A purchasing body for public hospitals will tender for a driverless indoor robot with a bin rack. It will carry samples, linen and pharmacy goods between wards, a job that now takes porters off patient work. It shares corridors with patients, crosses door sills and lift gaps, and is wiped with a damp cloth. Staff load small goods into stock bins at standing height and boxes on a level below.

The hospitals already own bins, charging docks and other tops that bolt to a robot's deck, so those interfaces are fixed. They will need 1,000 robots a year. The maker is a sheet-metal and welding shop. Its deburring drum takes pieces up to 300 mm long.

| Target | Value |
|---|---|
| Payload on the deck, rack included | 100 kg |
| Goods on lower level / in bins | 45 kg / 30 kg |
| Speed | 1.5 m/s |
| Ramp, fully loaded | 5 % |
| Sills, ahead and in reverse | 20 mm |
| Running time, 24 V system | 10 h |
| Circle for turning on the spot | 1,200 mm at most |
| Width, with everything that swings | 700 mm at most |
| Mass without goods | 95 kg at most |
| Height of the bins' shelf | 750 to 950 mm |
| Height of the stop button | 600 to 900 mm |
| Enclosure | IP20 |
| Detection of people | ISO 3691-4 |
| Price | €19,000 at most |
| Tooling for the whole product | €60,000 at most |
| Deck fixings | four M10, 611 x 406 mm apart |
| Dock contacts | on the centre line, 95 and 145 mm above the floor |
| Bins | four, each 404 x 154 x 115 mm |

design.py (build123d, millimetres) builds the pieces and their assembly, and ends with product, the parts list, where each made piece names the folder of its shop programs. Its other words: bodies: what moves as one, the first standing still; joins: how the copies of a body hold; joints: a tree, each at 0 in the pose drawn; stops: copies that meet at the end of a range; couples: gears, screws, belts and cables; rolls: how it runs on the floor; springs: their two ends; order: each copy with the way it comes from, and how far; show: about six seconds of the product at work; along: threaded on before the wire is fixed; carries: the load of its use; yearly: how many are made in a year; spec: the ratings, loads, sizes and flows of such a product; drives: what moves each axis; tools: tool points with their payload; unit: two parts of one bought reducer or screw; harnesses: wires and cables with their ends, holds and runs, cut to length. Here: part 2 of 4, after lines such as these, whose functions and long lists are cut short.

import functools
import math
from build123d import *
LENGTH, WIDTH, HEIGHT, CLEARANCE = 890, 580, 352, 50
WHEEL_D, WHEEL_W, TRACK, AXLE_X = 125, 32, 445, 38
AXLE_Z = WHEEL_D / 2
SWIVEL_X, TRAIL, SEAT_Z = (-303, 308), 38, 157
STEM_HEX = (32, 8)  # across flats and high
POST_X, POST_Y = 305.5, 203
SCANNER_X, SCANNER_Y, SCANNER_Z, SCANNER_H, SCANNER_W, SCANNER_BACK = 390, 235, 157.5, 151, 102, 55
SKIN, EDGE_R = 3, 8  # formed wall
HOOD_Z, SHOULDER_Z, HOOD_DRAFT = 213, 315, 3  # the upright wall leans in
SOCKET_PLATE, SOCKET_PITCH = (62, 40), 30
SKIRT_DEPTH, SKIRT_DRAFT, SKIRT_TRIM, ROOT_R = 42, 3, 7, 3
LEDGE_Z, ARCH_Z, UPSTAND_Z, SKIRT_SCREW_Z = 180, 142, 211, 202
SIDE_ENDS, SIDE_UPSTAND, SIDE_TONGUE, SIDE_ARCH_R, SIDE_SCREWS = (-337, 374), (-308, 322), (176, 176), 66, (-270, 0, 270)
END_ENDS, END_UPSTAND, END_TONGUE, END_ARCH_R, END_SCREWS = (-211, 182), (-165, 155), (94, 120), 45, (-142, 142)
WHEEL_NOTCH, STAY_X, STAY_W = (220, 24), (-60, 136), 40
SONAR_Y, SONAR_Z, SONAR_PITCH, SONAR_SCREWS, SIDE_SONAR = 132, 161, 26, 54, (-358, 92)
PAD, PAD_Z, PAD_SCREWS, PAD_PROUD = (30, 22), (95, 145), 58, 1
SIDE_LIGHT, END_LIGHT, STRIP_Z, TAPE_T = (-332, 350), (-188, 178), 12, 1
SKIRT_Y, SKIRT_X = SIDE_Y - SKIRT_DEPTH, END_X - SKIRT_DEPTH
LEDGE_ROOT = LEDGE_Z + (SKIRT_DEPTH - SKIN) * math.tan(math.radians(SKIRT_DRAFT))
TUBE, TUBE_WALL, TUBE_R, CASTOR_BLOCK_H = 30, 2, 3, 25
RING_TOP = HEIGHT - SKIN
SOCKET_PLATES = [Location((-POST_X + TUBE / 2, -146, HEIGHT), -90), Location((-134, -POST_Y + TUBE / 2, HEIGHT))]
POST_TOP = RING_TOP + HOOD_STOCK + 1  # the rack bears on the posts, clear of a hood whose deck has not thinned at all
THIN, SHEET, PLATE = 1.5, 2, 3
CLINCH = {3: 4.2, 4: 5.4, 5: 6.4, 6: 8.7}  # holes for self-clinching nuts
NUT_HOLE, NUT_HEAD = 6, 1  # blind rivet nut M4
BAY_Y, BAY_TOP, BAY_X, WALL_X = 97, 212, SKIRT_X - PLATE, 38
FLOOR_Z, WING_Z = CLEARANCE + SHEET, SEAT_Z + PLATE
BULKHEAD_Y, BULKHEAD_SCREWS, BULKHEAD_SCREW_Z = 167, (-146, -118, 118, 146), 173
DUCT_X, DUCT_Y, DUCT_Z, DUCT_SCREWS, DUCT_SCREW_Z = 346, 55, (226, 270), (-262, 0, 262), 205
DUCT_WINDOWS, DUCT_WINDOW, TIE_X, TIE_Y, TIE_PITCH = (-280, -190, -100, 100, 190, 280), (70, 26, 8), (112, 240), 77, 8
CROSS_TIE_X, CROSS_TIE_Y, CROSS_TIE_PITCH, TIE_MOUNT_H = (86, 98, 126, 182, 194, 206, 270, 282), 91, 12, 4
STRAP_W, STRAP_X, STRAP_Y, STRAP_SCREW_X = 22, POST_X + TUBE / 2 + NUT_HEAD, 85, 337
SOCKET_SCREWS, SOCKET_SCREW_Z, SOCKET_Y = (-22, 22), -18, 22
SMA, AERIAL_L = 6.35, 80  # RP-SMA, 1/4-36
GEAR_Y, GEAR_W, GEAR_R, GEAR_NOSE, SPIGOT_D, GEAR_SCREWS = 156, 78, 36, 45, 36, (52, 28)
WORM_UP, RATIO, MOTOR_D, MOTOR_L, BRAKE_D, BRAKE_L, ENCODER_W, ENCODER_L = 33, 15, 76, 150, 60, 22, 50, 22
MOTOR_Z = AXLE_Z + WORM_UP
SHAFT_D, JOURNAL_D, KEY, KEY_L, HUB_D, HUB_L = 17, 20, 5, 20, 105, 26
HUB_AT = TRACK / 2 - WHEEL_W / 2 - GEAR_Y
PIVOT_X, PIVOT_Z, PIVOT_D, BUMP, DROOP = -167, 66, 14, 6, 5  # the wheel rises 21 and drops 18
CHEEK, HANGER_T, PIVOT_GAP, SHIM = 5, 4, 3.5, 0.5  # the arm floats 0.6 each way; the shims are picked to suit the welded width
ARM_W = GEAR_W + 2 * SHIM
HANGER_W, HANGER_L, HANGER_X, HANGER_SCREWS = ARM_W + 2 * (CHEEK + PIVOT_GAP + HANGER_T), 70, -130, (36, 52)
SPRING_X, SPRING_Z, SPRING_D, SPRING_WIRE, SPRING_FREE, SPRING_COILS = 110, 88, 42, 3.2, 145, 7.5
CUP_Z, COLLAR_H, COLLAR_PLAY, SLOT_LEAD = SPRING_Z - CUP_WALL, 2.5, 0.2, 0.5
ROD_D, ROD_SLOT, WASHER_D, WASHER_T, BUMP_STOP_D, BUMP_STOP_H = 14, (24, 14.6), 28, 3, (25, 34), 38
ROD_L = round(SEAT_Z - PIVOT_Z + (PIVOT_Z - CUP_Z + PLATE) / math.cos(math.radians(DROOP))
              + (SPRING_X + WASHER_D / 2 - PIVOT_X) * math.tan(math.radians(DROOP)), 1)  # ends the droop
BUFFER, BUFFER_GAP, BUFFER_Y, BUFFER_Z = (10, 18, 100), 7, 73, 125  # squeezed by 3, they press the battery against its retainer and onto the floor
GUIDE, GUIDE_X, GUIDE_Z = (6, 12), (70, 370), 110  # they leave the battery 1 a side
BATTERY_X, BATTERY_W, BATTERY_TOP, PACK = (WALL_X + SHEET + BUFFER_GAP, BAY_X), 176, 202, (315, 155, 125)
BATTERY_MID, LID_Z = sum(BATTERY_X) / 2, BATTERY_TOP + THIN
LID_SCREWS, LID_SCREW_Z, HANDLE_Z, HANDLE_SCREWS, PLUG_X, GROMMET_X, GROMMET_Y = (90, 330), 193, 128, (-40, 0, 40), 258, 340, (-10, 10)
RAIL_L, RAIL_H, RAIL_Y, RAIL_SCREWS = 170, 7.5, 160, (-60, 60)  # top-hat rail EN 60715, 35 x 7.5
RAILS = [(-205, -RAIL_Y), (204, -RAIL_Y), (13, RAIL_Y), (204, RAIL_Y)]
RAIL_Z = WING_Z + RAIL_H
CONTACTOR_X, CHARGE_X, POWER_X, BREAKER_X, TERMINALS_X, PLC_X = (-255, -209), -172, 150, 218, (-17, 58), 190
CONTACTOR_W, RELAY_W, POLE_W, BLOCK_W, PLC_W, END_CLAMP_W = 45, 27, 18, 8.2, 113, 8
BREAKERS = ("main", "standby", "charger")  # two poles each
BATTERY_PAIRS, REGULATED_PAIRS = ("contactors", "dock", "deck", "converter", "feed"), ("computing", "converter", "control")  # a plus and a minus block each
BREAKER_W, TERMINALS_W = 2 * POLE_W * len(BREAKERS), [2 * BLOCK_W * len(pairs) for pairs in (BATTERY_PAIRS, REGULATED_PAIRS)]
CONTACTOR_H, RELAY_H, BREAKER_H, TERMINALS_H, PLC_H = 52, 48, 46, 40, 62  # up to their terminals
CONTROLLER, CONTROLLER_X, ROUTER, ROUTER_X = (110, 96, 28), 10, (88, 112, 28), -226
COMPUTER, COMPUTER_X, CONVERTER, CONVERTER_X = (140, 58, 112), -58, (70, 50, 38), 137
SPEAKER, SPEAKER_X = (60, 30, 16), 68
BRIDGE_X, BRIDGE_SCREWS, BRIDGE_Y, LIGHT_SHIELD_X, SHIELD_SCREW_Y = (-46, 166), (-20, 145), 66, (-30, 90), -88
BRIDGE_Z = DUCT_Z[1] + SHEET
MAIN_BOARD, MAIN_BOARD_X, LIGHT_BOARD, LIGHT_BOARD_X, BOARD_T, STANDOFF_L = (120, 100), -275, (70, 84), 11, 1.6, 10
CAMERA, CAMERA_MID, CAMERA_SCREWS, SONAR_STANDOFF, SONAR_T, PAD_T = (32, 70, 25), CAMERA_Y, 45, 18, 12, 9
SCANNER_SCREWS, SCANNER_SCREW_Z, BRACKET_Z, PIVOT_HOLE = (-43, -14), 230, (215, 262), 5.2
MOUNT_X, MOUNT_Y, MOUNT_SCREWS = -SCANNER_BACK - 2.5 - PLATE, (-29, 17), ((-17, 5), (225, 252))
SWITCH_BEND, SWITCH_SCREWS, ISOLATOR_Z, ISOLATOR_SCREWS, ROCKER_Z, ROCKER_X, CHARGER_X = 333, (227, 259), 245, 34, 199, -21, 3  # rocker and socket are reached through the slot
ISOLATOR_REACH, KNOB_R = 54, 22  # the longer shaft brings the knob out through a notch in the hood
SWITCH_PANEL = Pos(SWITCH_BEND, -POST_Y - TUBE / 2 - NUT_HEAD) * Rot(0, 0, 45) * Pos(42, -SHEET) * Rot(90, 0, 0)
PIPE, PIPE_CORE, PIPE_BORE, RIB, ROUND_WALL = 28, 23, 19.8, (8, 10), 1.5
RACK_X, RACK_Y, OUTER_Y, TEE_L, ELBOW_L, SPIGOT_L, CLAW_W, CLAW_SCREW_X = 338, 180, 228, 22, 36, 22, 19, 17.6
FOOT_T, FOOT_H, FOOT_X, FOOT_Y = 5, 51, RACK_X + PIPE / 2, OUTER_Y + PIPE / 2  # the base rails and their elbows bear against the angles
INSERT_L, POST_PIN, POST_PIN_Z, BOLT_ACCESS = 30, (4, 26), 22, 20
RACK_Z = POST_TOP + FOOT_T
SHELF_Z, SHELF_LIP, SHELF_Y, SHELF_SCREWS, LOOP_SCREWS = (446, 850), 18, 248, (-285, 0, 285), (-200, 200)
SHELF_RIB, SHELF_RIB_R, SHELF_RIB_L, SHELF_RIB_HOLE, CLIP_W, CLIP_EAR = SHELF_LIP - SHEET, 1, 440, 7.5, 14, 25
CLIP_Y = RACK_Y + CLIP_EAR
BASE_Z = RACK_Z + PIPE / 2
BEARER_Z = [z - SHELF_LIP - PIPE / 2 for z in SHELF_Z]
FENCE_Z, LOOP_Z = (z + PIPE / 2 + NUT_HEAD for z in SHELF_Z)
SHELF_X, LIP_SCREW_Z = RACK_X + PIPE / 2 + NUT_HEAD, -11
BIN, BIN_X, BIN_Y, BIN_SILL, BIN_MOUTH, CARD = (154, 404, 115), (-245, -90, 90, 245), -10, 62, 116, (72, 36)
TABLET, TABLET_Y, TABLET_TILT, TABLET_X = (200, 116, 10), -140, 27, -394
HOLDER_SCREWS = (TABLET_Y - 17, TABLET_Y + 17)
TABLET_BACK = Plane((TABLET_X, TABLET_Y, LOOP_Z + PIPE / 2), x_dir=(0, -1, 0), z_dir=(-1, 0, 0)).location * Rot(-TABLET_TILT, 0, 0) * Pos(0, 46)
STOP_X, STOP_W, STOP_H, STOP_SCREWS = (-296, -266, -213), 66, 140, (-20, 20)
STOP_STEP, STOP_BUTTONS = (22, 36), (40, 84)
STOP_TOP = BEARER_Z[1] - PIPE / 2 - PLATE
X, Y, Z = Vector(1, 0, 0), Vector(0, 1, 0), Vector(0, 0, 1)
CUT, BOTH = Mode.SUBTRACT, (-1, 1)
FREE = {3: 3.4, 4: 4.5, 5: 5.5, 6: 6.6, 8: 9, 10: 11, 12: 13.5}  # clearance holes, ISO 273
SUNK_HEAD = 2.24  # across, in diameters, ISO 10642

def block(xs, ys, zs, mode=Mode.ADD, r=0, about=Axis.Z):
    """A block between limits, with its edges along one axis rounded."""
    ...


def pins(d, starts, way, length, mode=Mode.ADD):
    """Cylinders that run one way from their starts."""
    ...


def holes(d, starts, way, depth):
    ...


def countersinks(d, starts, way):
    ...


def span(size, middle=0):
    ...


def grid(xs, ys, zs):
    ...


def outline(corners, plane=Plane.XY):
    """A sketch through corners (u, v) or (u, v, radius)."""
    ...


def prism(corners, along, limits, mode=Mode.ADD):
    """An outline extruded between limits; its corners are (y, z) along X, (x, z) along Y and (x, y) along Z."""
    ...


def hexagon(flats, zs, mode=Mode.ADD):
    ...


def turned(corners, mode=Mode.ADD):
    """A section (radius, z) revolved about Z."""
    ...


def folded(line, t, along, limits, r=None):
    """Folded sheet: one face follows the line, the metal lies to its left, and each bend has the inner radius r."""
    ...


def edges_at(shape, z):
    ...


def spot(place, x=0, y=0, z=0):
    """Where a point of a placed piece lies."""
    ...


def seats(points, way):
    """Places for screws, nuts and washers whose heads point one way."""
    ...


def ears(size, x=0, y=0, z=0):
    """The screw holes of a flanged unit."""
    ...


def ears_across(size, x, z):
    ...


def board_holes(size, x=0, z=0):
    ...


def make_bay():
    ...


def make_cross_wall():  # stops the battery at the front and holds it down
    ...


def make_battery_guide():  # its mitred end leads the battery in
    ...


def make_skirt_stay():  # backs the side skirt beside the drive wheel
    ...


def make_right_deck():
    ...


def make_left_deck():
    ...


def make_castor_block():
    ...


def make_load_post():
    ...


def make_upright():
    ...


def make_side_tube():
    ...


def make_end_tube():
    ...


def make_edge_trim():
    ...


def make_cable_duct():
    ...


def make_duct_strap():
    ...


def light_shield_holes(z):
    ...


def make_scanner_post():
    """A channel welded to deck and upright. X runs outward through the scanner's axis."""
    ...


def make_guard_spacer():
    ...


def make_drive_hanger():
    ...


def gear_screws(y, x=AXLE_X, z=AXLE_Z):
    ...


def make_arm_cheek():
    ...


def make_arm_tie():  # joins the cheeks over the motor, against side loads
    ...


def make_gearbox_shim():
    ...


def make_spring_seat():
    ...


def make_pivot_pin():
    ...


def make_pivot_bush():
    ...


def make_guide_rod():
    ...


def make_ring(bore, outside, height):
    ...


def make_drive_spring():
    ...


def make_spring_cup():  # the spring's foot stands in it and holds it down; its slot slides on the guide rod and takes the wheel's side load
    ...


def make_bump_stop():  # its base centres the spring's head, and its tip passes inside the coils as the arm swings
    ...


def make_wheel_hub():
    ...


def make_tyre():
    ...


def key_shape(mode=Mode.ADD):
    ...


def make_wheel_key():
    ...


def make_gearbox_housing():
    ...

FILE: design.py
def make_output_shaft():
    r, end, bearing = JOURNAL_D / 2, HUB_AT + HUB_L - 0.5, GEAR_W / 2 - 15
    with BuildPart() as shaft:
        turned([(0, -bearing - 12), (r, -bearing - 12), (r, -bearing), (12.5, -bearing), (12.5, -9), (24.5, -9), (24.5, 9), (12.5, 9), (12.5, bearing), (r, bearing),
                (r, HUB_AT), (SHAFT_D / 2 - 0.015, HUB_AT), (SHAFT_D / 2 - 0.015, end - 0.5), (SHAFT_D / 2 - 0.5, end), (4, end), (4, end - 18), (0, end - 18)])
        key_shape(CUT)
    return shaft.part


def make_gearbox_cap():
    with BuildPart() as cap:
        turned([(0, 3.5), (13.5, 3.5), (13.5, 0), (15, 0), (15, 5), (0, 5)])
    return cap.part


def make_motor_stator():
    r = MOTOR_D / 2
    with BuildPart() as stator:
        turned([(11, 0), (r, 0), (r, MOTOR_L, 3), (11, MOTOR_L), (11, MOTOR_L - 9), (r - 4, MOTOR_L - 9), (r - 4, 105), (26, 105), (26, 20), (r - 4, 20),
                (r - 4, 9), (11, 9)])
        for s in BOTH:
            block((s * 13.3, s * (r - 3)), span(8), (122, 134))  # brushes
    return stator.part


def make_motor_rotor():  # worm, armature, commutator, brake disc and encoder disc
    brake, code = MOTOR_L + 3, MOTOR_L + BRAKE_L + 3
    with BuildPart() as rotor:
        turned([(0, -74.5), (4, -74.5), (4, -62), (8, -62), (8, -28), (4, -28), (4, 13), (20, 13, 4), (20, 22), (25.3, 22), (25.3, 103), (20, 103), (20, 115, 4),
                (13, 115), (13, 137), (4, 137), (4, brake), (22, brake), (22, brake + 3), (4, brake + 3), (4, code), (18, code), (18, code + 2), (0, code + 2)])
    return rotor.part


def make_motor_brake():
    r = BRAKE_D / 2
    with BuildPart() as brake:
        turned([(6, 0), (r, 0), (r, BRAKE_L, 2), (6, BRAKE_L), (6, 6.2), (23, 6.2), (23, 2.8), (6, 2.8)])
        block(span(10), (-r - 14, 1 - r), (10, 14), r=1.5, about=Axis.Y)  # hand release, for pushing a dead robot
    return brake.part


def make_motor_encoder():  # its cover carries the motor's two sockets
    with BuildPart() as encoder:
        block(span(ENCODER_W), span(ENCODER_W), (0, ENCODER_L), r=12)
        fillet(edges_at(encoder, ENCODER_L), 2)
        holes(ENCODER_W - 6, grid(0, 0, 0), Z, 7)
    return encoder.part


# ---- Bought castor: it swivels about Z and trails toward +X
def make_castor_stem():
    with BuildPart() as stem:
        turned([(0, SEAT_Z - 22), (16, SEAT_Z - 22), (16, SEAT_Z - 12), (8, SEAT_Z - 12), (8, SEAT_Z), (6, SEAT_Z), (6, SEAT_Z + 24), (5, SEAT_Z + 25), (0, SEAT_Z + 25)])
        hexagon(STEM_HEX[0], (SEAT_Z - STEM_HEX[1], SEAT_Z))
    return stem.part


def make_castor_fork():
    top, low = SEAT_Z - STEM_HEX[1] - 0.2, AXLE_Z - 27
    with BuildPart() as fork:
        prism([(-12, 135, 8), (44, 135, 30), (TRAIL + 27, 88, 50), (TRAIL + 27, low, 26.5), (TRAIL - 27, low, 26.5), (TRAIL - 27, 96, 22), (-12, 109, 8)], Y, span(45))
        fillet([e for f in fork.faces().filter_by(Plane.XZ) for e in f.edges()], 4)
        turned([(0, 106), (23, 106, 8), (23, top, 2), (0, top)])
        holes(WHEEL_D + 5, grid(TRAIL, -17, AXLE_Z), Y, 34)
        pins(18, grid(TRAIL, (-23.5, 16.2), AXLE_Z), Y, 7.3)
        pins(8, grid(TRAIL, -17, AXLE_Z), Y, 34)
        turned([(0, SEAT_Z - 22.1), (16.05, SEAT_Z - 22.1), (16.05, SEAT_Z - 11.9), (8.05, SEAT_Z - 11.9), (8.05, SEAT_Z), (0, SEAT_Z)], CUT)
    return fork.part


def make_castor_wheel():
    w = WHEEL_W / 2
    half = [(4.05, w), (46, w), (47, w - 2), (49, w - 2), (49, w - 0.5), (53, w - 0.5), (53, w - 1.5), (54, w - 1.5), (54, w), (WHEEL_D / 2, w, 8)]
    with BuildPart() as wheel:
        turned(half + [(r, -z, *rest) for r, z, *rest in half[::-1]])
    return wheel.part


# ---- Bought sensors and electrics
def scanner_body():
    plans = [outline([(-SCANNER_BACK, -SCANNER_W / 2, 4), (nose, -SCANNER_W / 2, 49), (nose, SCANNER_W / 2, 49), (-SCANNER_BACK, SCANNER_W / 2, 4)],
            Plane.XY.offset(z)).face()
             for nose, z in ((45, HOOD_Z), (38, SCANNER_Z + SCANNER_H))]
    loft(plans, ruled=True)


SCANNER_SEAM = [(-60, 274), (0, 296, 60), (50, 300), (50, 320), (-60, 320)]


def make_scanner_housing():
    with BuildPart() as housing:
        scanner_body()
        prism(SCANNER_SEAM, Y, span(WIDTH), CUT)
        for s in BOTH:
            holes(5, grid(SCANNER_SCREWS, s * SCANNER_W / 2, SCANNER_SCREW_Z), -s * Y, 9)
    return housing.part


def make_scanner_plug():
    with BuildPart() as plug:
        scanner_body()
        chamfer(edges_at(plug, SCANNER_Z + SCANNER_H), 2)
        prism(SCANNER_SEAM, Y, span(WIDTH), Mode.INTERSECT)
        pins(16, grid(-SCANNER_BACK, -20, 292), -X, 14)
    return plug.part


def make_scanner_optics():
    with BuildPart() as optics:
        turned([(0, SCANNER_Z), (47, SCANNER_Z, 3), (47, SCANNER_Z + 19), (45, SCANNER_Z + 20), (35, HOOD_Z - 5), (39, HOOD_Z - 4), (39, HOOD_Z), (0, HOOD_Z)])
    return optics.part


def make_depth_camera():
    with BuildPart() as camera:
        block((-CAMERA[0], 0), span(CAMERA[1]), span(CAMERA[2]), r=11, about=Axis.X)
        holes(9, grid(-CAMERA[0], (-12, 0, 12), 0), X, 0.8)
        holes(3, grid(0, span(CAMERA_SCREWS), 0), -X, 5)
    return camera.part


def make_ultrasonic_unit():
    with BuildPart() as unit:
        block(span(SONAR_SCREWS + 10), span(22), (-SONAR_T, 0), r=3)
        pins(16, grid(span(SONAR_PITCH), 0, 0), Z, 12)
        holes(13, grid(span(SONAR_PITCH), 0, 12), -Z, 1.5)
        holes(FREE[3], grid(span(SONAR_SCREWS), 0, 0), -Z, SONAR_T)
    return unit.part


def flanged_case(size):
    block(span(size[0]), span(size[1]), (0, size[2]), r=3)
    block(span(size[0] + 24), span(size[1]), (0, SHEET), r=3)
    holes(FREE[4], ears(size), Z, SHEET)


def make_computer():
    with BuildPart() as computer:
        flanged_case(COMPUTER)
        with Locations(*grid(range(-60, 61, 10), span(COMPUTER[1]), COMPUTER[2] / 2 + 4)):
            Box(5, 12, COMPUTER[2], mode=CUT)  # cooling fins
    return computer.part


def make_motor_controller():
    with BuildPart() as controller:
        flanged_case(CONTROLLER)
        with Locations(*grid(0, range(-30, 31, 10), CONTROLLER[2])):
            Box(44, 5, 12, mode=CUT)
    return controller.part


def make_access_point():
    with BuildPart() as router:
        flanged_case(ROUTER)
        chamfer(edges_at(router, ROUTER[2]), 2)
    return router.part


def make_converter():
    with BuildPart() as converter:
        flanged_case(CONVERTER)
        with Locations(*grid(0, range(-16, 17, 8), CONVERTER[2])):
            Box(36, 3, 6, mode=CUT)
    return converter.part


def make_loudspeaker():
    with BuildPart() as speaker:
        flanged_case(SPEAKER)
        turned([(0, SPEAKER[2] - 4), (5, SPEAKER[2] - 5), (13, SPEAKER[2]), (0, SPEAKER[2])], CUT)
    return speaker.part


def make_mounting_rail():
    with BuildPart() as rail:
        folded([(-17.5, RAIL_H - 1), (-13.5, RAIL_H - 1), (-13.5, 0), (13.5, 0), (13.5, RAIL_H - 1), (17.5, RAIL_H - 1)], 1, X, span(RAIL_L), 0.8)
        holes(FREE[4], grid(RAIL_SCREWS, 0, 0), Z, 1)
    return rail.part


def make_rail_unit(width, depth, shoulder, nose, modules=1):
    """A unit that snaps onto the top-hat rail, with its terminals on both shoulders."""
    with BuildPart() as unit:
        block(span(width), span(depth), (-4, shoulder), r=2, about=Axis.X)
        block(span(width), span(depth - 36), (0, shoulder + nose), r=2, about=Axis.X)
        prism([(-18, -4), (18, -4), (17, -1.6), (17, -1), (17.6, -1), (17.6, 0), (-17.6, 0), (-17.6, -1), (-17, -1), (-17, -1.6)], X, span(width), CUT)
        for k in range(1, modules):
            block(span(0.8, width * (k / modules - 0.5)), span(depth), (shoulder - 2, shoulder + nose), CUT)
    return unit.part


def make_circuit_breaker():
    with BuildPart() as breaker:
        add(make_rail_unit(BREAKER_W, 82, BREAKER_H, 24, 2 * len(BREAKERS)))
        block(span(BREAKER_W), (-48, -41), (BREAKER_H - 20, BREAKER_H - 6))  # two-pole busbar, on the isolator's side
        for k in range(len(BREAKERS)):
            block(span(2 * POLE_W - 4, (2 * k + 1) * POLE_W - BREAKER_W / 2), (2, 9), (BREAKER_H + 24, BREAKER_H + 30))  # linked toggles
    return breaker.part


def make_battery_pack():
    with BuildPart() as pack:
        block(span(PACK[0]), span(PACK[1]), (0, PACK[2]), r=6)
    return pack.part


def make_battery_handle():
    with BuildPart() as handle:
        block((0, THIN), span(104), (-28, 27), r=6, about=Axis.X)
        pins(9, grid(5, -34, 7), Y, 68)
        with BuildLine(Plane.YZ.offset(5)) as bail:
            FilletPolyline((-30, 7), (-45, 7), (-45, -45), (45, -45), (45, 7), (30, 7), radius=8)
        with BuildSketch(Plane((5, -30, 7), z_dir=-Y)):
            Circle(3)
        sweep(path=Wire(bail.line.edges()))
        holes(4.8, grid(0, HANDLE_SCREWS, 20), X, THIN)
    return handle.part


def make_battery_socket():
    with BuildPart() as socket:
        block(span(48), span(36), (0, 16), r=3, about=Axis.X)
        holes(3.6, grid(0, span(19), 0), Z, 16)
    return socket.part


def make_grommet(hole, bore, panel, outside, lip):
    with BuildPart() as grommet:
        with Locations((0, 0, lip / 2), (0, 0, -panel - lip / 2)):
            Cylinder(outside / 2, lip)
        fillet(grommet.edges(), 0.4 * lip)
        pins(hole, grid(0, 0, 0), -Z, panel)
        holes(bore, grid(0, 0, lip), -Z, panel + 2 * lip)
        fillet(grommet.edges().filter_by(GeomType.CIRCLE).filter_by(lambda e: abs(e.radius - bore / 2) < 0.01), 0.2 * lip)
    return grommet.part


ISOLATOR_THREADS = grid(span(ISOLATOR_SCREWS), 0, -SHEET) + grid(0, 0, 8 + ISOLATOR_REACH)


def make_isolator():
    with BuildPart() as isolator:
        turned([(0, -30), (22, -30, 3), (22, -SHEET), (9, -SHEET), (9, 8 + ISOLATOR_REACH), (0, 8 + ISOLATOR_REACH)])
        holes(4, ISOLATOR_THREADS, -Z, 10)
    return isolator.part


def make_isolator_knob():
    with BuildPart() as knob:
        turned([(2.25, 8), (9.1, 8), (9.1, 3), (20, 3), (KNOB_R, 14), (21, 34, 3), (4.5, 34), (4.5, 10), (2.25, 10)])
        with PolarLocations(25, 8), Locations((0, 0, 26)):
            Cylinder(6, 20, mode=CUT)
    return knob.part


def make_rocker_switch():
    with BuildPart() as switch:
        block(span(15), span(21), (0, 2))
        prism([(-7.5, 2), (7.5, 2), (7.5, 6), (0, 3.5), (-7.5, 3)], X, span(10))
        prism([(-9.5, 0), (-9.5, -SHEET), (-10.1, -SHEET), (-9.2, -12), (9.2, -12), (10.1, -SHEET), (9.5, -SHEET), (9.5, 0)], X, span(12.8))
    return switch.part


CAPPED, M12_MOUTH, SMA_STUD = [(7.5, 3), (7.5, 9, 1), (0, 9)], [(6, 3), (6, -6), (0, -6)], [(SMA / 2, 3), (SMA / 2, 9), (0, 9)]


def make_panel_socket(top):
    with BuildPart() as socket:
        turned([(0, -14), (8, -14), (8, 0), (10.5, 0), (10.5, 3, 1), *top])
    return socket.part


def make_aerial():
    with BuildPart() as aerial:
        turned([(0, 7), (SMA / 2, 7), (SMA / 2, 0), (5, 0), (5, 26), (3.5, 28), (3.5, 31), (5, 33), (4, AERIAL_L, 3), (0, AERIAL_L)])
    return aerial.part


def make_panel_nut():
    with BuildPart() as nut:
        with BuildSketch():
            RegularPolygon(9.5, 6, major_radius=False)
            Circle(8, mode=CUT)
        extrude(amount=3)
    return nut.part


def make_stop_plug():
    with BuildPart() as plug:
        turned([(0, -5), (6, -5), (6, 3), (8, 3), (8, 14), (7, 14), (7, 34, 4), (0, 34)])
        pins(12, grid(0, 0, 26), X, 26)
    return plug.part


def make_board(size):
    with BuildPart() as board:
        block(span(size[0]), span(size[1]), (0, BOARD_T))
        holes(3.2, board_holes(size), Z, BOARD_T)
    return board.part


def make_interface_board():
    return make_board(MAIN_BOARD)


def make_light_board():
    return make_board(LIGHT_BOARD)


# ---- Screws and clinch parts
def make_button_screw(d, length):
    """ISO 7380"""
    head, high, key = {3: (5.7, 1.65, 2), 4: (7.6, 2.2, 2.5), 5: (9.5, 2.75, 3), 6: (10.5, 3.3, 4), 8: (14, 4.4, 5), 10: (17.5, 5.5, 6)}[d]
    with BuildPart() as screw:
        turned([(0, -length), (d / 2 - 0.5, -length), (d / 2, 0.5 - length), (d / 2, 0), (head / 2, 0), (head / 2, 0.2 * high), (0.38 * head, 0.75 * high, d / 2),
                (0.2 * head + 0.3, high), (0, high)])
        hex_socket(key, high, 0.7 * high)
    return screw.part


def hex_socket(key, top, depth):
    hexagon(key, (top - depth, top), CUT)


def make_sunk_screw(d, length):
    """ISO 10642"""
    with BuildPart() as screw:
        turned([(0, -length), (d / 2 - 0.5, -length), (d / 2, 0.5 - length), (d / 2, (1 - SUNK_HEAD) * d / 2), (SUNK_HEAD * d / 2, 0), (0, 0)])
        hex_socket({4: 2.5, 5: 3}[d], 0, 0.4 * d)
    return screw.part


def make_clamp_screw():
    """ISO 4762 M5x20"""
    with BuildPart() as screw:
        turned([(0, -20), (2, -20), (2.5, -19.5), (2.5, 0), (4.25, 0), (4.25, 5, 0.5), (0, 5)])
        hex_socket(4, 5, 2.5)
    return screw.part


def make_clinch_nut(d):
    body, high = {3: (6.3, 1.5), 4: (7.9, 2), 5: (8.7, 2), 6: (11, 4)}[d]
    with BuildPart() as nut:
        turned([(d / 2, -0.9), (CLINCH[d] / 2, -0.9), (CLINCH[d] / 2, 0), (body / 2, 0), (body / 2, high), (d / 2, high)])
    return nut.part


def make_rivet_nut():
    with BuildPart() as nut:
        turned([(2, -10), (2.6, -10), (NUT_HOLE / 2, -9.6), (NUT_HOLE / 2, 0), (4.5, 0), (4.5, NUT_HEAD), (2.35, NUT_HEAD), (2.35, -5.5), (2, -5.5)])
    return nut.part


def make_lock_nut():
    """ISO 10511 M4"""
    with BuildPart() as nut:
        with BuildSketch():
            RegularPolygon(3.5, 6, major_radius=False)
        extrude(amount=3.2)
        turned([(0, 3.2), (3.3, 3.2), (2.8, 5), (0, 5)])
        holes(4, grid(0, 0, 0), Z, 5)
    return nut.part


def make_clinch_stud():
    with BuildPart() as stud:
        pins(4, grid(0, 0, 0), Z, 10)
    return stud.part


def make_tie_mount():
    with BuildPart() as mount:
        block(span(19), span(19), (0, 1), r=1.5)
        block(span(5), span(9), (0, TIE_MOUNT_H))
        block(span(5), span(5), (1, 2.8), CUT)
    return mount.part


def make_battery_buffer():
    with BuildPart() as buffer:
        block((0, BUFFER[0]), span(BUFFER[1]), span(BUFFER[2]))
    return buffer.part


def make_tapping_screw(length):
    with BuildPart() as screw:
        turned([(0, -length), (0.4, -length), (2.1, 3.4 - length), (2.1, 0), (4, 0), (4, 2), (2.6, 3.4), (0, 3.4)])
        block(span(4), span(1), (1.4, 4), CUT)
        block(span(1), span(4), (1.4, 4), CUT)
    return screw.part


# ---- Rack
def rib(turn):
    """One of the four dovetails of the 28 mm rack tube."""
    root, c, s = PIPE_CORE / 2 - 1, math.cos(math.radians(turn)), math.sin(math.radians(turn))
    return [(u * c - v * s, u * s + v * c) for u, v in ((root, -RIB[0] / 2), (PIPE / 2, -RIB[1] / 2), (PIPE / 2, RIB[1] / 2), (root, RIB[0] / 2))]


def ribbed_tube(zs):
    pins(PIPE_CORE, grid(0, 0, zs[0]), Z, zs[1] - zs[0])
    for turn in range(0, 360, 90):
        prism(rib(turn), Z, zs)
    holes(PIPE_BORE, grid(0, 0, zs[0]), Z, zs[1] - zs[0])


def make_rack_post():
    with BuildPart() as post:
        ribbed_tube((RACK_Z, SHELF_Z[1]))
        holes(POST_PIN[0], grid(0, -PIPE / 2, RACK_Z + POST_PIN_Z), Y, PIPE)  # the lowest claws cover the pin's ends
    return post.part


def make_post_insert():
    with BuildPart() as insert:
        add(make_ring(5, PIPE_BORE, INSERT_L))
        holes(POST_PIN[0], grid(0, -PIPE / 2, POST_PIN_Z), Y, PIPE)
    return insert.part


def make_cross_rail():
    with BuildPart() as rail:
        ribbed_tube(span(2 * (RACK_Y - TEE_L)))
    return rail.part


def make_stop_box_rail():
    with BuildPart() as rail:
        ribbed_tube(span(2 * (RACK_Y - TEE_L)))
        holes(3.3, grid(0, 0, STOP_SCREWS), -Y, PIPE)
    return rail.part


def make_base_rail():
    with BuildPart() as rail:
        ribbed_tube(span(2 * (RACK_X - ELBOW_L)))
    return rail.part


def make_shelf_bearer():
    with BuildPart() as rail:
        ribbed_tube(span(2 * (RACK_X - TEE_L)))
    return rail.part


def make_shelf_rib():  # lies across both bearers and carries the sheet
    with BuildPart() as batten:
        block(span(SHELF_RIB), span(SHELF_RIB_L), span(SHELF_RIB), r=SHELF_RIB_R, about=Axis.Y)
        block(span(SHELF_RIB - 2 * SHEET), span(SHELF_RIB_L), span(SHELF_RIB - 2 * SHEET), CUT)
        holes(SHELF_RIB_HOLE, grid(0, span(2 * CLIP_Y), SHELF_RIB / 2), -Z, SHELF_RIB)
    return batten.part


def make_shelf_clip():
    """A bought half saddle round a bearer that lies along X."""
    r, top = math.hypot(PIPE, RIB[1]) / 2, PIPE / 2
    with BuildPart() as clip:
        pins(2 * (r + THIN), grid(-CLIP_W / 2, 0, 0), X, CLIP_W)
        holes(2 * r, grid(-CLIP_W / 2, 0, 0), X, CLIP_W)
        block(span(CLIP_W), span(2 * PIPE), (0, PIPE), CUT)
        folded([(CLIP_EAR + 7, top), (r, top), (r, 0)], THIN, X, span(CLIP_W))
        holes(FREE[5], grid(0, CLIP_EAR, top), -Z, THIN)
    return clip.part


def round_tube(length):
    turned([(r, z) for r, zs in ((PIPE / 2, span(length)), (PIPE / 2 - ROUND_WALL, span(-length))) for z in zs])


def make_guard_rail():
    with BuildPart() as rail:
        round_tube(2 * (RACK_X - ELBOW_L))
        holes(NUT_HOLE, grid(0, 0, LOOP_SCREWS), -Y, PIPE)
    return rail.part


def make_top_end_rail():
    with BuildPart() as rail:
        round_tube(2 * (OUTER_Y - ELBOW_L))
        holes(NUT_HOLE, grid(0, 0, HOLDER_SCREWS), X, PIPE)
    return rail.part


def claw():
    """The jaws of a bought connector, drawn shut on a post's dovetail by their cross screw."""
    block((PIPE_CORE / 2 - 0.3, TEE_L), span(CLAW_W), span(PIPE), r=3, about=Axis.X)
    prism(rib(0), Z, span(PIPE), CUT)
    block((0, TEE_L), span(1), span(PIPE), CUT)
    holes(FREE[5], grid(CLAW_SCREW_X, 0, 0), Y, CLAW_W / 2)
    holes(5, grid(CLAW_SCREW_X, 0, 0), -Y, CLAW_W / 2)


def make_tee_connector():
    with BuildPart() as tee:
        claw()
        pins(PIPE_BORE, grid(TEE_L, 0, 0), X, SPIGOT_L)
    return tee.part


def make_elbow(bore, clawed=True):
    """It comes along +X from a post's axis, and leaves along +Y."""
    corner, bend = OUTER_Y - RACK_Y, 17
    start = TEE_L if clawed else corner - ELBOW_L
    with BuildPart() as elbow:
        with BuildLine() as path:
            FilletPolyline((start, 0), (corner, 0), (corner, ELBOW_L), radius=bend)
        with BuildSketch(Plane.YZ.offset(start)):
            Circle(PIPE / 2)
            with PolarLocations(PIPE / 2, 6):
                Rectangle(2.4, 2.5, mode=CUT)
        sweep(path=Wire(path.line.edges()))
        pins(bore, grid(corner, ELBOW_L, 0), Y, SPIGOT_L)
        if clawed:
            claw()
        else:
            pins(bore, grid(start, 0, 0), -X, SPIGOT_L)
    return elbow.part


def make_foot_plate():
    return foot_plate(1)


def make_mirrored_foot_plate():
    return foot_plate(-1)


def foot_plate(hand):
    post = (RACK_X, hand * RACK_Y, POST_TOP)
    with BuildPart() as plate:
        block((POST_X - 18, FOOT_X), (hand * (RACK_Y - 16), hand * FOOT_Y), (POST_TOP, RACK_Z), r=4)
        holes(FREE[10], grid(POST_X, hand * POST_Y, POST_TOP), Z, FOOT_T)
        holes(FREE[5], [post], Z, FOOT_T)
        countersinks(5, [post], Z)
    return plate.part


def make_foot_angle():
    with BuildPart() as angle:
        folded([(-65, 0), (0, 0), (0, -52)], PLATE, Z, span(FOOT_H))
    return angle.part


def make_shelf():
    x, notch = SHELF_X, PIPE / 2 + 1.5
    with BuildPart() as shelf:
        folded([(SHELF_Y, -SHELF_LIP), (SHELF_Y, 0), (-SHELF_Y, 0), (-SHELF_Y, -SHELF_LIP)], SHEET, X, span(2 * x - 9))
        folded([(x, -SHELF_LIP), (x, 0), (-x, 0), (-x, -SHELF_LIP)], SHEET, Y, span(2 * SHELF_Y - 9))
        for s in BOTH:
            for t in BOTH:
                block((s * (RACK_X - notch), s * (x + 10)), span(2 * notch, t * RACK_Y), (-SHELF_LIP, 0), CUT, 3)
        holes(7.1, grid(SHELF_SCREWS, span(2 * CLIP_Y), 0), -Z, SHEET)  # clinch standoffs M5
        holes(BOLT_ACCESS, grid(span(2 * POST_X), span(2 * POST_Y), 0), -Z, SHEET)  # the deck bolts and their driver pass straight down
        holes(4.8, grid(LOOP_SCREWS, span(2 * OUTER_Y), 0), -Z, SHEET)
        holes(CLINCH[4], grid(-x, HOLDER_SCREWS, LIP_SCREW_Z), X, SHEET)  # for the tablet holder
    return shelf.part


def make_tablet_holder():
    z, tip = LOOP_Z + PIPE / 2, spot(TABLET_BACK, 0, 56)
    with BuildPart() as holder:
        folded([(tip.X, tip.Z), (TABLET_X, z), (-SHELF_X - PLATE, z), (-SHELF_X - PLATE, SHELF_Z[1] - SHELF_LIP)], PLATE, Y, span(76, TABLET_Y))
        holes(4.8, grid(-SHELF_X, HOLDER_SCREWS, (LOOP_Z, SHELF_Z[1] + LIP_SCREW_Z)), -X, PLATE)  # on the rail and the shelf's lip
        holes(FREE[4], [spot(TABLET_BACK, x, 30) for x in span(50)], -Plane(TABLET_BACK).z_dir, PLATE)
    return holder.part


def make_tablet():
    with BuildPart() as tablet:
        block(span(TABLET[0]), span(TABLET[1]), (0, TABLET[2]), r=9)
        fillet(edges_at(tablet, 0), 3)
        block(span(TABLET[0] - 24), span(TABLET[1] - 14), (TABLET[2] - 0.4, TABLET[2]), CUT)
        holes(4, grid(span(50), 30, 0), Z, 8.5)
    return tablet.part


def make_stop_box_bracket():
    with BuildPart() as bracket:
        block((-RACK_X - 11, STOP_X[2] - 12), span(60), (STOP_TOP, STOP_TOP + PLATE), r=5)
        holes(4.8, grid(-RACK_X, STOP_SCREWS, STOP_TOP), Z, PLATE)
        holes(FREE[4], grid(STOP_X[2] - 25, STOP_SCREWS, STOP_TOP), Z, PLATE)
    return bracket.part


def make_stop_box():
    with BuildPart() as box:
        block(STOP_X[1:], span(STOP_W), (-STOP_H, 0), r=5, about=Axis.X)
        for s in BOTH:
            pins(17, grid(STOP_X[2] - 25, s * STOP_W / 2, 25 - STOP_H), s * Y, 18)  # cable glands; the rear station's spare one is plugged
        holes(4, grid(STOP_X[2] - 25, STOP_SCREWS, 0), -Z, 11)
    return box.part


def make_stop_box_lid():
    with BuildPart() as lid:
        block(STOP_X[:2], span(STOP_W), (-STOP_H, 0), r=5, about=Axis.X)
        block((STOP_X[0] - STOP_STEP[0], STOP_X[0]), span(STOP_W), (-STOP_H, STOP_STEP[1] - STOP_H), r=5, about=Axis.X)
        fillet(lid.faces().sort_by(Axis.X)[0].edges(), 2)
        for s in BOTH:
            block((STOP_X[0] + 3, STOP_X[0] + 21), (s * STOP_W / 2, s * (STOP_W / 2 - 0.6)), (-75, -23), CUT)  # recess of the type plate
    return lid.part


def make_stop_button():
    with BuildPart() as button:
        turned([(0, 0), (14, 0), (14, 24), (20, 24), (20, 42, 9), (0, 42)])
    return button.part


def make_reset_button():
    with BuildPart() as button:
        turned([(0, 0), (14, 0), (14, 6, 1), (11, 6), (11, 5), (0, 5)])
    return button.part


def make_bin():
    w, l, h = BIN
    with BuildPart() as bin_:
        block(span(w), span(l), (0, h), r=5)
        block(span(w - 14), span(l - 14), (2, h), CUT, 3)
        for s in BOTH:
            for ys in ((18 - l / 2, -34), (-26, l / 2 - 22)):
                block((s * (w / 2 - 5), s * w), ys, (4, h - 14), CUT)  # side panels between rim, rib and corners
        block(span(BIN_MOUTH), (l / 2 - 5, l), (4, h - 14), CUT)
        block(span(BIN_MOUTH), (-l, 8 - l / 2), (BIN_SILL, h), CUT)
        block(span(BIN_MOUTH), (2 - l / 2, 8 - l / 2), (2, h), CUT)
        block(span(BIN_MOUTH + 6), (1 - l / 2, 3.2 - l / 2), (BIN_SILL, h), CUT)  # guides of the clear front
        block(span(CARD[0] + 5), (-1.6 - l / 2, -l / 2), (BIN_SILL - CARD[1] - 2, BIN_SILL))  # card holder
        block(span(CARD[0] + 0.4), (-0.5 - l / 2, -l / 2), (BIN_SILL - CARD[1], BIN_SILL), CUT)
        block(span(CARD[0] - 4), (-l, -l / 2), (BIN_SILL - CARD[1] + 2, BIN_SILL), CUT)
    return bin_.part


def make_bin_front():
    with BuildPart() as front:
        block(span(BIN_MOUTH + 5.6), (1.1 - BIN[1] / 2, 3.1 - BIN[1] / 2), (BIN_SILL, BIN[2] - 3))
    return front.part


def make_bin_card():
    with BuildPart() as card:
        block(span(CARD[0]), (-0.4 - BIN[1] / 2, -BIN[1] / 2), (BIN_SILL - CARD[1], BIN_SILL))
    return card.part


def make_label_roll():
    return make_ring(76, 136, 70)


# ---- Places
HALF_TURNS = [Rot(0, 0, 180), Rot(0, 0, 0)]  # left or front first
CORNERS = [Rot(0, 0, 180), Rot(0, 180, 0), Rot(180, 0, 0), Rot(0, 0, 0)]  # front left, front right, rear left, rear right
POSTS = [Pos(p) for p in grid(span(2 * POST_X), span(2 * POST_Y), 0)]
CASTORS = [Pos(p) * Rot(0, 0, 180) for p in grid(SWIVEL_X, span(2 * POST_Y), 0)]
SCANNERS = [turn * Pos(SCANNER_X, SCANNER_Y) * Rot(0, 0, 45) for turn in HALF_TURNS]
SIDES = [turn * Pos(0, -SKIRT_Y) * Rot(90, 0, 0) for turn in HALF_TURNS[::-1]]
ENDS = [turn * Rot(0, 0, 90) * Pos(0, -SKIRT_X) * Rot(90, 0, 0) for turn in HALF_TURNS]
LEDGE = Pos(0, LEDGE_ROOT, SKIN) * Rot(SKIRT_DRAFT, 0, 0) * Pos(0, TAPE_T)
PADS = [ENDS[0] * Pos(0, z, SKIRT_DEPTH - SKIN) for z in PAD_Z]
AXLES = [Plane((AXLE_X, s * GEAR_Y, AXLE_Z), x_dir=Z, z_dir=s * Y).location for s in BOTH]
MOTORS = [Plane((AXLE_X - GEAR_NOSE, s * GEAR_Y, MOTOR_Z), x_dir=Y, z_dir=-X).location for s in BOTH]
PIVOTS = [Plane((PIVOT_X, s * GEAR_Y + t * (HANGER_W / 2 - HANGER_T), PIVOT_Z), z_dir=-t * Y).location for s in BOTH for t in BOTH]
SONARS = [*[Plane((-BAY_X - SONAR_STANDOFF - SONAR_T, s * SONAR_Y, SONAR_Z), x_dir=-s * Y, z_dir=-X).location for s in BOTH],
          *[Plane((SIDE_SONAR[0], s * (BAY_Y - SHEET), SIDE_SONAR[1]), x_dir=Z, z_dir=s * Y).location for s in BOTH]]
SOCKETS = [plate * Pos(x, SOCKET_Y) for plate in SOCKET_PLATES for x in span(SOCKET_PITCH)] + [SWITCH_PANEL * Pos(CHARGER_X, ROCKER_Z)]
STOP_PLUG = SOCKETS[1] * Rot(0, 0, 135)
STOPS = [turn * Pos(0, 0, STOP_TOP) for turn in HALF_TURNS[::-1]]  # front and rear
STRAPS = [turn * Pos(0, y) for turn in HALF_TURNS for y in span(2 * STRAP_Y)]
TOP_BUFFER = Plane((BAY_X - PLATE - BUFFER[1] / 2, 0, LID_Z + BUFFER_GAP), x_dir=-Z, z_dir=Y).location
TIE_MOUNTS = [turn * Plane((POST_X + s * TUBE / 2, -POST_Y, z), x_dir=Z, z_dir=s * X).location
              for turn, s, z in ((HALF_TURNS[1], 1, 198), (HALF_TURNS[0], 1, 198), (HALF_TURNS[1], -1, 280))] + [turn * Pos(356, -132, WING_Z) for turn in HALF_TURNS]
BINS = [Pos(x, BIN_Y, SHELF_Z[1]) for x in BIN_X]
ALONG, ACROSS, OVER = Plane.YZ.location, Plane((0, 0, 0), x_dir=-X, z_dir=Y).location, Rot(180, 0, 0)
CROSS_Z = (BASE_Z, BEARER_Z[0], FENCE_Z, BEARER_Z[1])


def at_posts(z, turn):
    return [Pos(0, 0, z) * corner * Pos(RACK_X, RACK_Y) * Rot(0, 0, turn) for corner in CORNERS]


TEES = [p for z in CROSS_Z for p in at_posts(z, -90)] + [p * OVER for z in BEARER_Z for p in at_posts(z, 180)]  # their screws' heads all face outward
CLAWS = TEES + at_posts(BASE_Z, 90) + at_posts(FENCE_Z, 90)
CLIPS = [Pos(x, s * RACK_Y, z) * turn for z in BEARER_Z for x in SHELF_SCREWS for s, turn in zip(BOTH, HALF_TURNS)]
# Each end clamp: its rail, and the middle, width and side of the unit that it stands against
END_CLAMPS = [(0, CONTACTOR_X[0], CONTACTOR_W, -1), (0, CHARGE_X, RELAY_W, 1), (1, POWER_X, RELAY_W, -1), (1, BREAKER_X, BREAKER_W, 1),
              (2, TERMINALS_X[0], TERMINALS_W[0], -1), *[(2, TERMINALS_X[1], TERMINALS_W[1], s) for s in BOTH], *[(3, PLC_X, PLC_W, s) for s in BOTH]]


def placed(piece, places):
    return [(place if isinstance(place, Location) else Pos(place)) * piece for place in places]


def on(places, points, way=Z):
    return [place * seat for place in places for seat in seats(points, way)]


def behind(places, depth):
    """Clinch nuts on the far side of what the screws at these places clamp."""
    return [place * Pos(0, 0, -depth) * OVER for place in places]


def under(places, depth):
    """Rivet nuts under a sheet of this thickness."""
    return [place * Pos(0, 0, -depth - NUT_HEAD) for place in places]


SEATS = {
    "Hanger screw": seats([p for y in span(2 * GEAR_Y) for p in grid(span(HANGER_SCREWS[0], HANGER_X), span(HANGER_SCREWS[1], y), WING_Z)], Z),
    "Duct screw": on(HALF_TURNS, grid(DUCT_SCREWS, BAY_Y + SHEET, DUCT_SCREW_Z), Y),
    "Strap screw": on(STRAPS, grid(STRAP_X + SHEET, 0, RING_TOP - TUBE / 2), X),
    "Strap foot screw": on(STRAPS, grid(STRAP_SCREW_X, 0, BRIDGE_Z)),
    "Rail screw": seats([(x + d, y, WING_Z + 1) for x, y in RAILS for d in RAIL_SCREWS], Z),
    "Unit screw": seats(ears(CONTROLLER, CONTROLLER_X, -RAIL_Y, WING_Z + SHEET) + ears(ROUTER, ROUTER_X, RAIL_Y, WING_Z + SHEET), Z),
    "Bridge screw": seats(ears_across(CONVERTER, CONVERTER_X, BRIDGE_Z + SHEET) + ears_across(SPEAKER, SPEAKER_X, BRIDGE_Z + SHEET)
                          + grid(BRIDGE_SCREWS, span(2 * BRIDGE_Y), BRIDGE_Z), Z),
    "Shield screw": seats(light_shield_holes(BRIDGE_Z + THIN) + grid(span(100, CONTROLLER_X), SHIELD_SCREW_Y, DUCT_Z[1] + THIN), Z),
    "Box screw": [p for s in BOTH for p in seats(grid(LID_SCREWS, s * (BATTERY_W / 2 + THIN), LID_SCREW_Z), s * Y)]
                 + seats(grid(BATTERY_X[1] + THIN, HANDLE_SCREWS, HANDLE_Z + 20), X),
    "Battery socket screw": seats(grid(PLUG_X, span(19), LID_Z + 16), Z),
    "Bulkhead screw": on(HALF_TURNS, grid(SKIRT_X, BULKHEAD_SCREWS, BULKHEAD_SCREW_Z), X),
    "Sonar screw": on(SONARS[:2], grid(span(SONAR_SCREWS), 0, 0)) + on(SONARS[2:], grid(span(SONAR_SCREWS), 0, -SONAR_T), -Z),
    "Scanner mount screw": on(SCANNERS, grid(MOUNT_X - PLATE, *MOUNT_SCREWS), -X),
    "Switch bracket screw": seats(grid(POST_X, -POST_Y - TUBE / 2 - NUT_HEAD - SHEET, SWITCH_SCREWS), -Y),
    "Connector plate screw": on(SOCKET_PLATES, grid(SOCKET_SCREWS, NUT_HEAD + SHEET, SOCKET_SCREW_Z), Y),
    "Skirt screw": on(SIDES, grid(SIDE_SCREWS, SKIRT_SCREW_Z, SKIN)) + on(ENDS, grid(END_SCREWS, SKIRT_SCREW_Z, SKIN)),
    "Guard rail screw": seats([(x, y, z - SHEET) for z in SHELF_Z for y in span(2 * OUTER_Y) for x in LOOP_SCREWS], -Z),
    "Holder screw": seats([(-SHELF_X - PLATE, y, z) for z in (LOOP_Z, SHELF_Z[1] + LIP_SCREW_Z) for y in HOLDER_SCREWS], -X),
}


def on_side(places, side):
    return [place for place in places if place.position.Y * side > 0]


# The nuts of each kind, by the piece that they are set in
DECKS = ["Left deck-1", "Right deck-1"]

NUTS = {
    "Clinch nut M3": {"Bay-1": behind(SEATS["Sonar screw"][4:], SONAR_T + SHEET), "Battery lid-1": behind(SEATS["Battery socket screw"], 16 + THIN)},
    "Clinch nut M4": {
        "Bay-1": behind(SEATS["Duct screw"], 2 * SHEET),
        **{deck: on_side(behind(SEATS["Rail screw"], 1 + PLATE) + behind(SEATS["Unit screw"], SHEET + PLATE), s) for deck, s in zip(DECKS, BOTH)},
        **{f"Cable duct-{k}": on_side(behind(SEATS["Strap foot screw"] + SEATS["Bridge screw"][8:], 2 * SHEET) + behind(SEATS["Shield screw"][2:], THIN + SHEET), s)
           for k, s in enumerate(BOTH, 1)},
        "Bridge-1": behind(SEATS["Bridge screw"][:8], 2 * SHEET) + behind(SEATS["Shield screw"][:2], THIN + SHEET),
        "Battery box-1": behind(SEATS["Box screw"], 2 * THIN),
        "Shelf-2": behind(SEATS["Holder screw"][2:], PLATE + SHEET)},
    "Clinch nut M5": {
        **{deck: on_side(behind(SEATS["Bulkhead screw"], 2 * PLATE) + behind(SEATS["Skirt screw"][:6], SKIN + PLATE), s) for deck, s in zip(DECKS, BOTH)},
        **{f"Scanner bracket-{k}": on_side(behind(SEATS["Scanner mount screw"], 2 * PLATE), s) for k, s in enumerate(BOTH, 1)},
        "Front bulkhead-1": behind(SEATS["Skirt screw"][6:8], SKIN + PLATE),
        "Battery retainer-1": behind(SEATS["Skirt screw"][8:], SKIN + PLATE)},
    "Clinch nut M6": {f"Drive hanger-{k}": on_side(behind(SEATS["Hanger screw"], PLATE + HANGER_T), s) for k, s in enumerate(BOTH, 1)},
    "Rivet nut": {
        "Upright-3": under(SEATS["Switch bracket screw"], SHEET),
        "End tube-1": under(SEATS["Strap screw"][:2] + SEATS["Connector plate screw"][:2], SHEET),
        "End tube-2": under(SEATS["Strap screw"][2:], SHEET),
        "Side tube-1": under(SEATS["Connector plate screw"][2:], SHEET),
        **{f"Guard rail-{k}": under(SEATS["Guard rail screw"][2 * k - 2:2 * k], SHEET) for k in range(1, 5)},
        "Top end rail-1": under(SEATS["Holder screw"][:2], PLATE)},
}


def nut_places(kind):
    return [place for places in NUTS[kind].values() for place in places]


if __name__ == "__main__":
    screw, tapping = functools.cache(make_button_screw), functools.cache(make_tapping_screw)
    assembly = Compound(children=[
        Location() * make_bay(),  # Bay-1
        Location() * make_cross_wall(),  # Cross wall-1
        *placed(make_battery_guide(), [Pos(0, SHEET - BAY_Y, GUIDE_Z), Pos(0, BAY_Y - SHEET, GUIDE_Z) * OVER]),  # Battery guide
        HALF_TURNS[0] * make_left_deck(),  # Left deck-1
        Location() * make_right_deck(),  # Right deck-1
        *placed(make_castor_block(), [post * Pos(0, 0, WING_Z) for post in POSTS]),  # Castor block
        *placed(make_upright(), POSTS),  # Upright
        *placed(make_load_post(), POSTS),  # Load post
        *placed(make_side_tube(), [turn * Plane((0, -POST_Y, RING_TOP - TUBE / 2), x_dir=-Z, z_dir=X).location for turn in HALF_TURNS[::-1]]),  # Side tube
        *placed(make_end_tube(), [turn * Plane((-POST_X, 0, RING_TOP - TUBE / 2), x_dir=Z, z_dir=Y).location for turn in HALF_TURNS[::-1]]),  # End tube
        *placed(make_skirt_stay(), [Pos(x, 0) * turn for x in STAY_X for turn in HALF_TURNS]),  # Skirt stay
        *placed(make_scanner_post(), SCANNERS),  # Scanner post
        *placed(make_guard_spacer(), SCANNERS),  # Guard spacer
        *placed(make_castor_stem(), CASTORS),  # Castor stem
        *placed(make_castor_fork(), CASTORS),  # Castor fork
        *placed(make_castor_wheel(), on(CASTORS, grid(TRAIL, 0, AXLE_Z), Y)),  # Castor wheel
        *placed(make_drive_hanger(), grid(0, span(2 * GEAR_Y), 0)),  # Drive hanger
        *placed(screw(6, 12), SEATS["Hanger screw"]),  # Hanger screw
        *placed(make_pivot_pin(), PIVOTS),  # Pivot pin
        *placed(screw(8, 12), on(PIVOTS, grid(0, 0, -HANGER_T), -Z)),  # Pivot screw
        *placed(make_pivot_bush(), on(PIVOTS, grid(0, 0, PIVOT_GAP))),  # Pivot bush
        *placed(make_arm_cheek(), [p for y in span(2 * GEAR_Y) for p in grid(0, span(ARM_W + CHEEK, y), 0)]),  # Arm cheek
        *placed(make_arm_tie(), grid(0, span(2 * GEAR_Y), 0)),  # Arm tie
        *placed(make_gearbox_shim(), [p for y in span(2 * GEAR_Y) for p in grid(0, span(GEAR_W + SHIM, y), 0)]),  # Gearbox shim
        *placed(make_spring_seat(), grid(0, span(2 * GEAR_Y), 0)),  # Spring seat
        *placed(make_spring_cup(), grid(SPRING_X, span(2 * GEAR_Y), CUP_Z)),  # Spring cup
        *placed(make_drive_spring(), grid(SPRING_X, span(2 * GEAR_Y), SPRING_Z)),  # Drive spring
        *placed(make_guide_rod(), grid(SPRING_X, span(2 * GEAR_Y), SEAT_Z - ROD_L)),  # Guide rod
        *placed(make_bump_stop(), grid(SPRING_X, span(2 * GEAR_Y), SEAT_Z - BUMP_STOP_H)),  # Bump stop
        *placed(make_ring(9, WASHER_D, WASHER_T), grid(SPRING_X, span(2 * GEAR_Y), SEAT_Z - ROD_L - WASHER_T)),  # Droop washer
        *placed(screw(8, 16), seats(grid(SPRING_X, span(2 * GEAR_Y), SEAT_Z - ROD_L - WASHER_T), -Z) + grid(SPRING_X, span(2 * GEAR_Y), WING_Z)),  # Rod screw
        *placed(make_gearbox_housing(), grid(AXLE_X, span(2 * GEAR_Y), AXLE_Z)),  # Gearbox housing
        *placed(make_output_shaft(), AXLES),  # Output shaft
        *placed(make_ring(JOURNAL_D + 0.06, 42, 12), on(AXLES, grid(0, 0, (3 - GEAR_W / 2, GEAR_W / 2 - 15)))),  # Output bearing
        *placed(make_ring(JOURNAL_D + 0.06, 30, 5), on(AXLES, grid(0, 0, GEAR_W / 2 - 1))),  # Shaft seal
        *placed(make_gearbox_cap(), on(AXLES, grid(0, 0, 1 - GEAR_W / 2), -Z)),  # Gearbox cap
        *placed(make_motor_stator(), MOTORS),  # Motor stator
        *placed(make_motor_rotor(), MOTORS),  # Motor rotor
        *placed(make_ring(8.06, 22, 7), on(MOTORS, grid(0, 0, (-75, 1, MOTOR_L - 8)))),  # Rotor bearing
        *placed(make_motor_brake(), on(MOTORS, grid(0, 0, MOTOR_L))),  # Motor brake
        *placed(make_motor_encoder(), on(MOTORS, grid(0, 0, MOTOR_L + BRAKE_L))),  # Motor encoder
        *placed(screw(5, 16), [p for y in span(2 * GEAR_Y) for t in BOTH for p in seats(gear_screws(y + t * (ARM_W / 2 + CHEEK)), t * Y)]),  # Gearbox screw
        *placed(make_wheel_key(), AXLES),  # Wheel key
        *placed(make_wheel_hub(), [axle * Pos(0, 0, HUB_AT) for axle in AXLES]),  # Wheel hub
        *placed(make_tyre(), [axle * Pos(0, 0, HUB_AT) for axle in AXLES]),  # Tyre
        *placed(make_ring(9, WASHER_D, WASHER_T), on(AXLES, grid(0, 0, HUB_AT + HUB_L))),  # Wheel washer
        *placed(screw(8, 16), on(AXLES, grid(0, 0, HUB_AT + HUB_L + WASHER_T))),  # Wheel screw
        *placed(make_cable_duct(), HALF_TURNS),  # Cable duct
        *placed(screw(4, 6), SEATS["Duct screw"]),  # Duct screw
        *placed(make_duct_strap(), STRAPS),  # Duct strap
        *placed(screw(4, 16), SEATS["Strap screw"]),  # Strap screw
        *placed(screw(4, 6), SEATS["Strap foot screw"]),  # Strap foot screw
        *placed(make_edge_trim(), [turn * Pos(x, 0) for turn in HALF_TURNS for x in DUCT_WINDOWS]),  # Edge trim
        *placed(make_tie_mount(), TIE_MOUNTS),  # Tie mount
        *placed(make_clinch_nut(3), nut_places("Clinch nut M3")),  # Clinch nut M3
        *placed(make_clinch_nut(4), nut_places("Clinch nut M4")),  # Clinch nut M4
        *placed(make_clinch_nut(5), nut_places("Clinch nut M5")),  # Clinch nut M5
        *placed(make_clinch_nut(6), nut_places("Clinch nut M6")),  # Clinch nut M6
        *placed(make_rivet_nut(), nut_places("Rivet nut")),  # Rivet nut
        *placed(make_mounting_rail(), [(*rail, WING_Z) for rail in RAILS]),  # Mounting rail
        *placed(screw(4, 6), SEATS["Rail screw"]),  # Rail screw
        *placed(make_rail_unit(CONTACTOR_W, 78, CONTACTOR_H, 30), grid(CONTACTOR_X, -RAIL_Y, RAIL_Z)),  # Contactor
        Pos(CHARGE_X, -RAIL_Y, RAIL_Z) * make_rail_unit(RELAY_W, 78, RELAY_H, 24),  # Charge relay-1
        Pos(POWER_X, -RAIL_Y, RAIL_Z) * make_rail_unit(RELAY_W, 78, RELAY_H, 24),  # Power relay-1
        Pos(BREAKER_X, -RAIL_Y, RAIL_Z) * make_circuit_breaker(),  # Circuit breaker-1
        Pos(TERMINALS_X[0], RAIL_Y, RAIL_Z) * make_rail_unit(TERMINALS_W[0], 78, TERMINALS_H, 8, 2 * len(BATTERY_PAIRS)),  # Terminal row-1
        Pos(TERMINALS_X[1], RAIL_Y, RAIL_Z) * make_rail_unit(TERMINALS_W[1], 78, TERMINALS_H, 8, 2 * len(REGULATED_PAIRS)),  # Regulated terminal row-1
        Pos(PLC_X, RAIL_Y, RAIL_Z) * make_rail_unit(PLC_W, 88, PLC_H, 58, 5),  # Safety controller-1
        *placed(make_rail_unit(END_CLAMP_W, 48, 26, 6), [(x + s * ((w + END_CLAMP_W) / 2 + 0.3), RAILS[k][1], RAIL_Z) for k, x, w, s in END_CLAMPS]),  # End clamp
        Pos(CONTROLLER_X, -RAIL_Y, WING_Z) * make_motor_controller(),  # Motor controller-1
        Pos(ROUTER_X, RAIL_Y, WING_Z) * make_access_point(),  # Access point-1
        Pos(COMPUTER_X, 0, FLOOR_Z) * make_computer(),  # Computer-1
        *placed(screw(4, 8), SEATS["Unit screw"]),  # Unit screw
        *placed(make_clinch_stud(), ears(COMPUTER, COMPUTER_X, 0, CLEARANCE)),  # Computer stud
        *placed(make_lock_nut(), ears(COMPUTER, COMPUTER_X, 0, FLOOR_Z + SHEET)),  # Computer nut
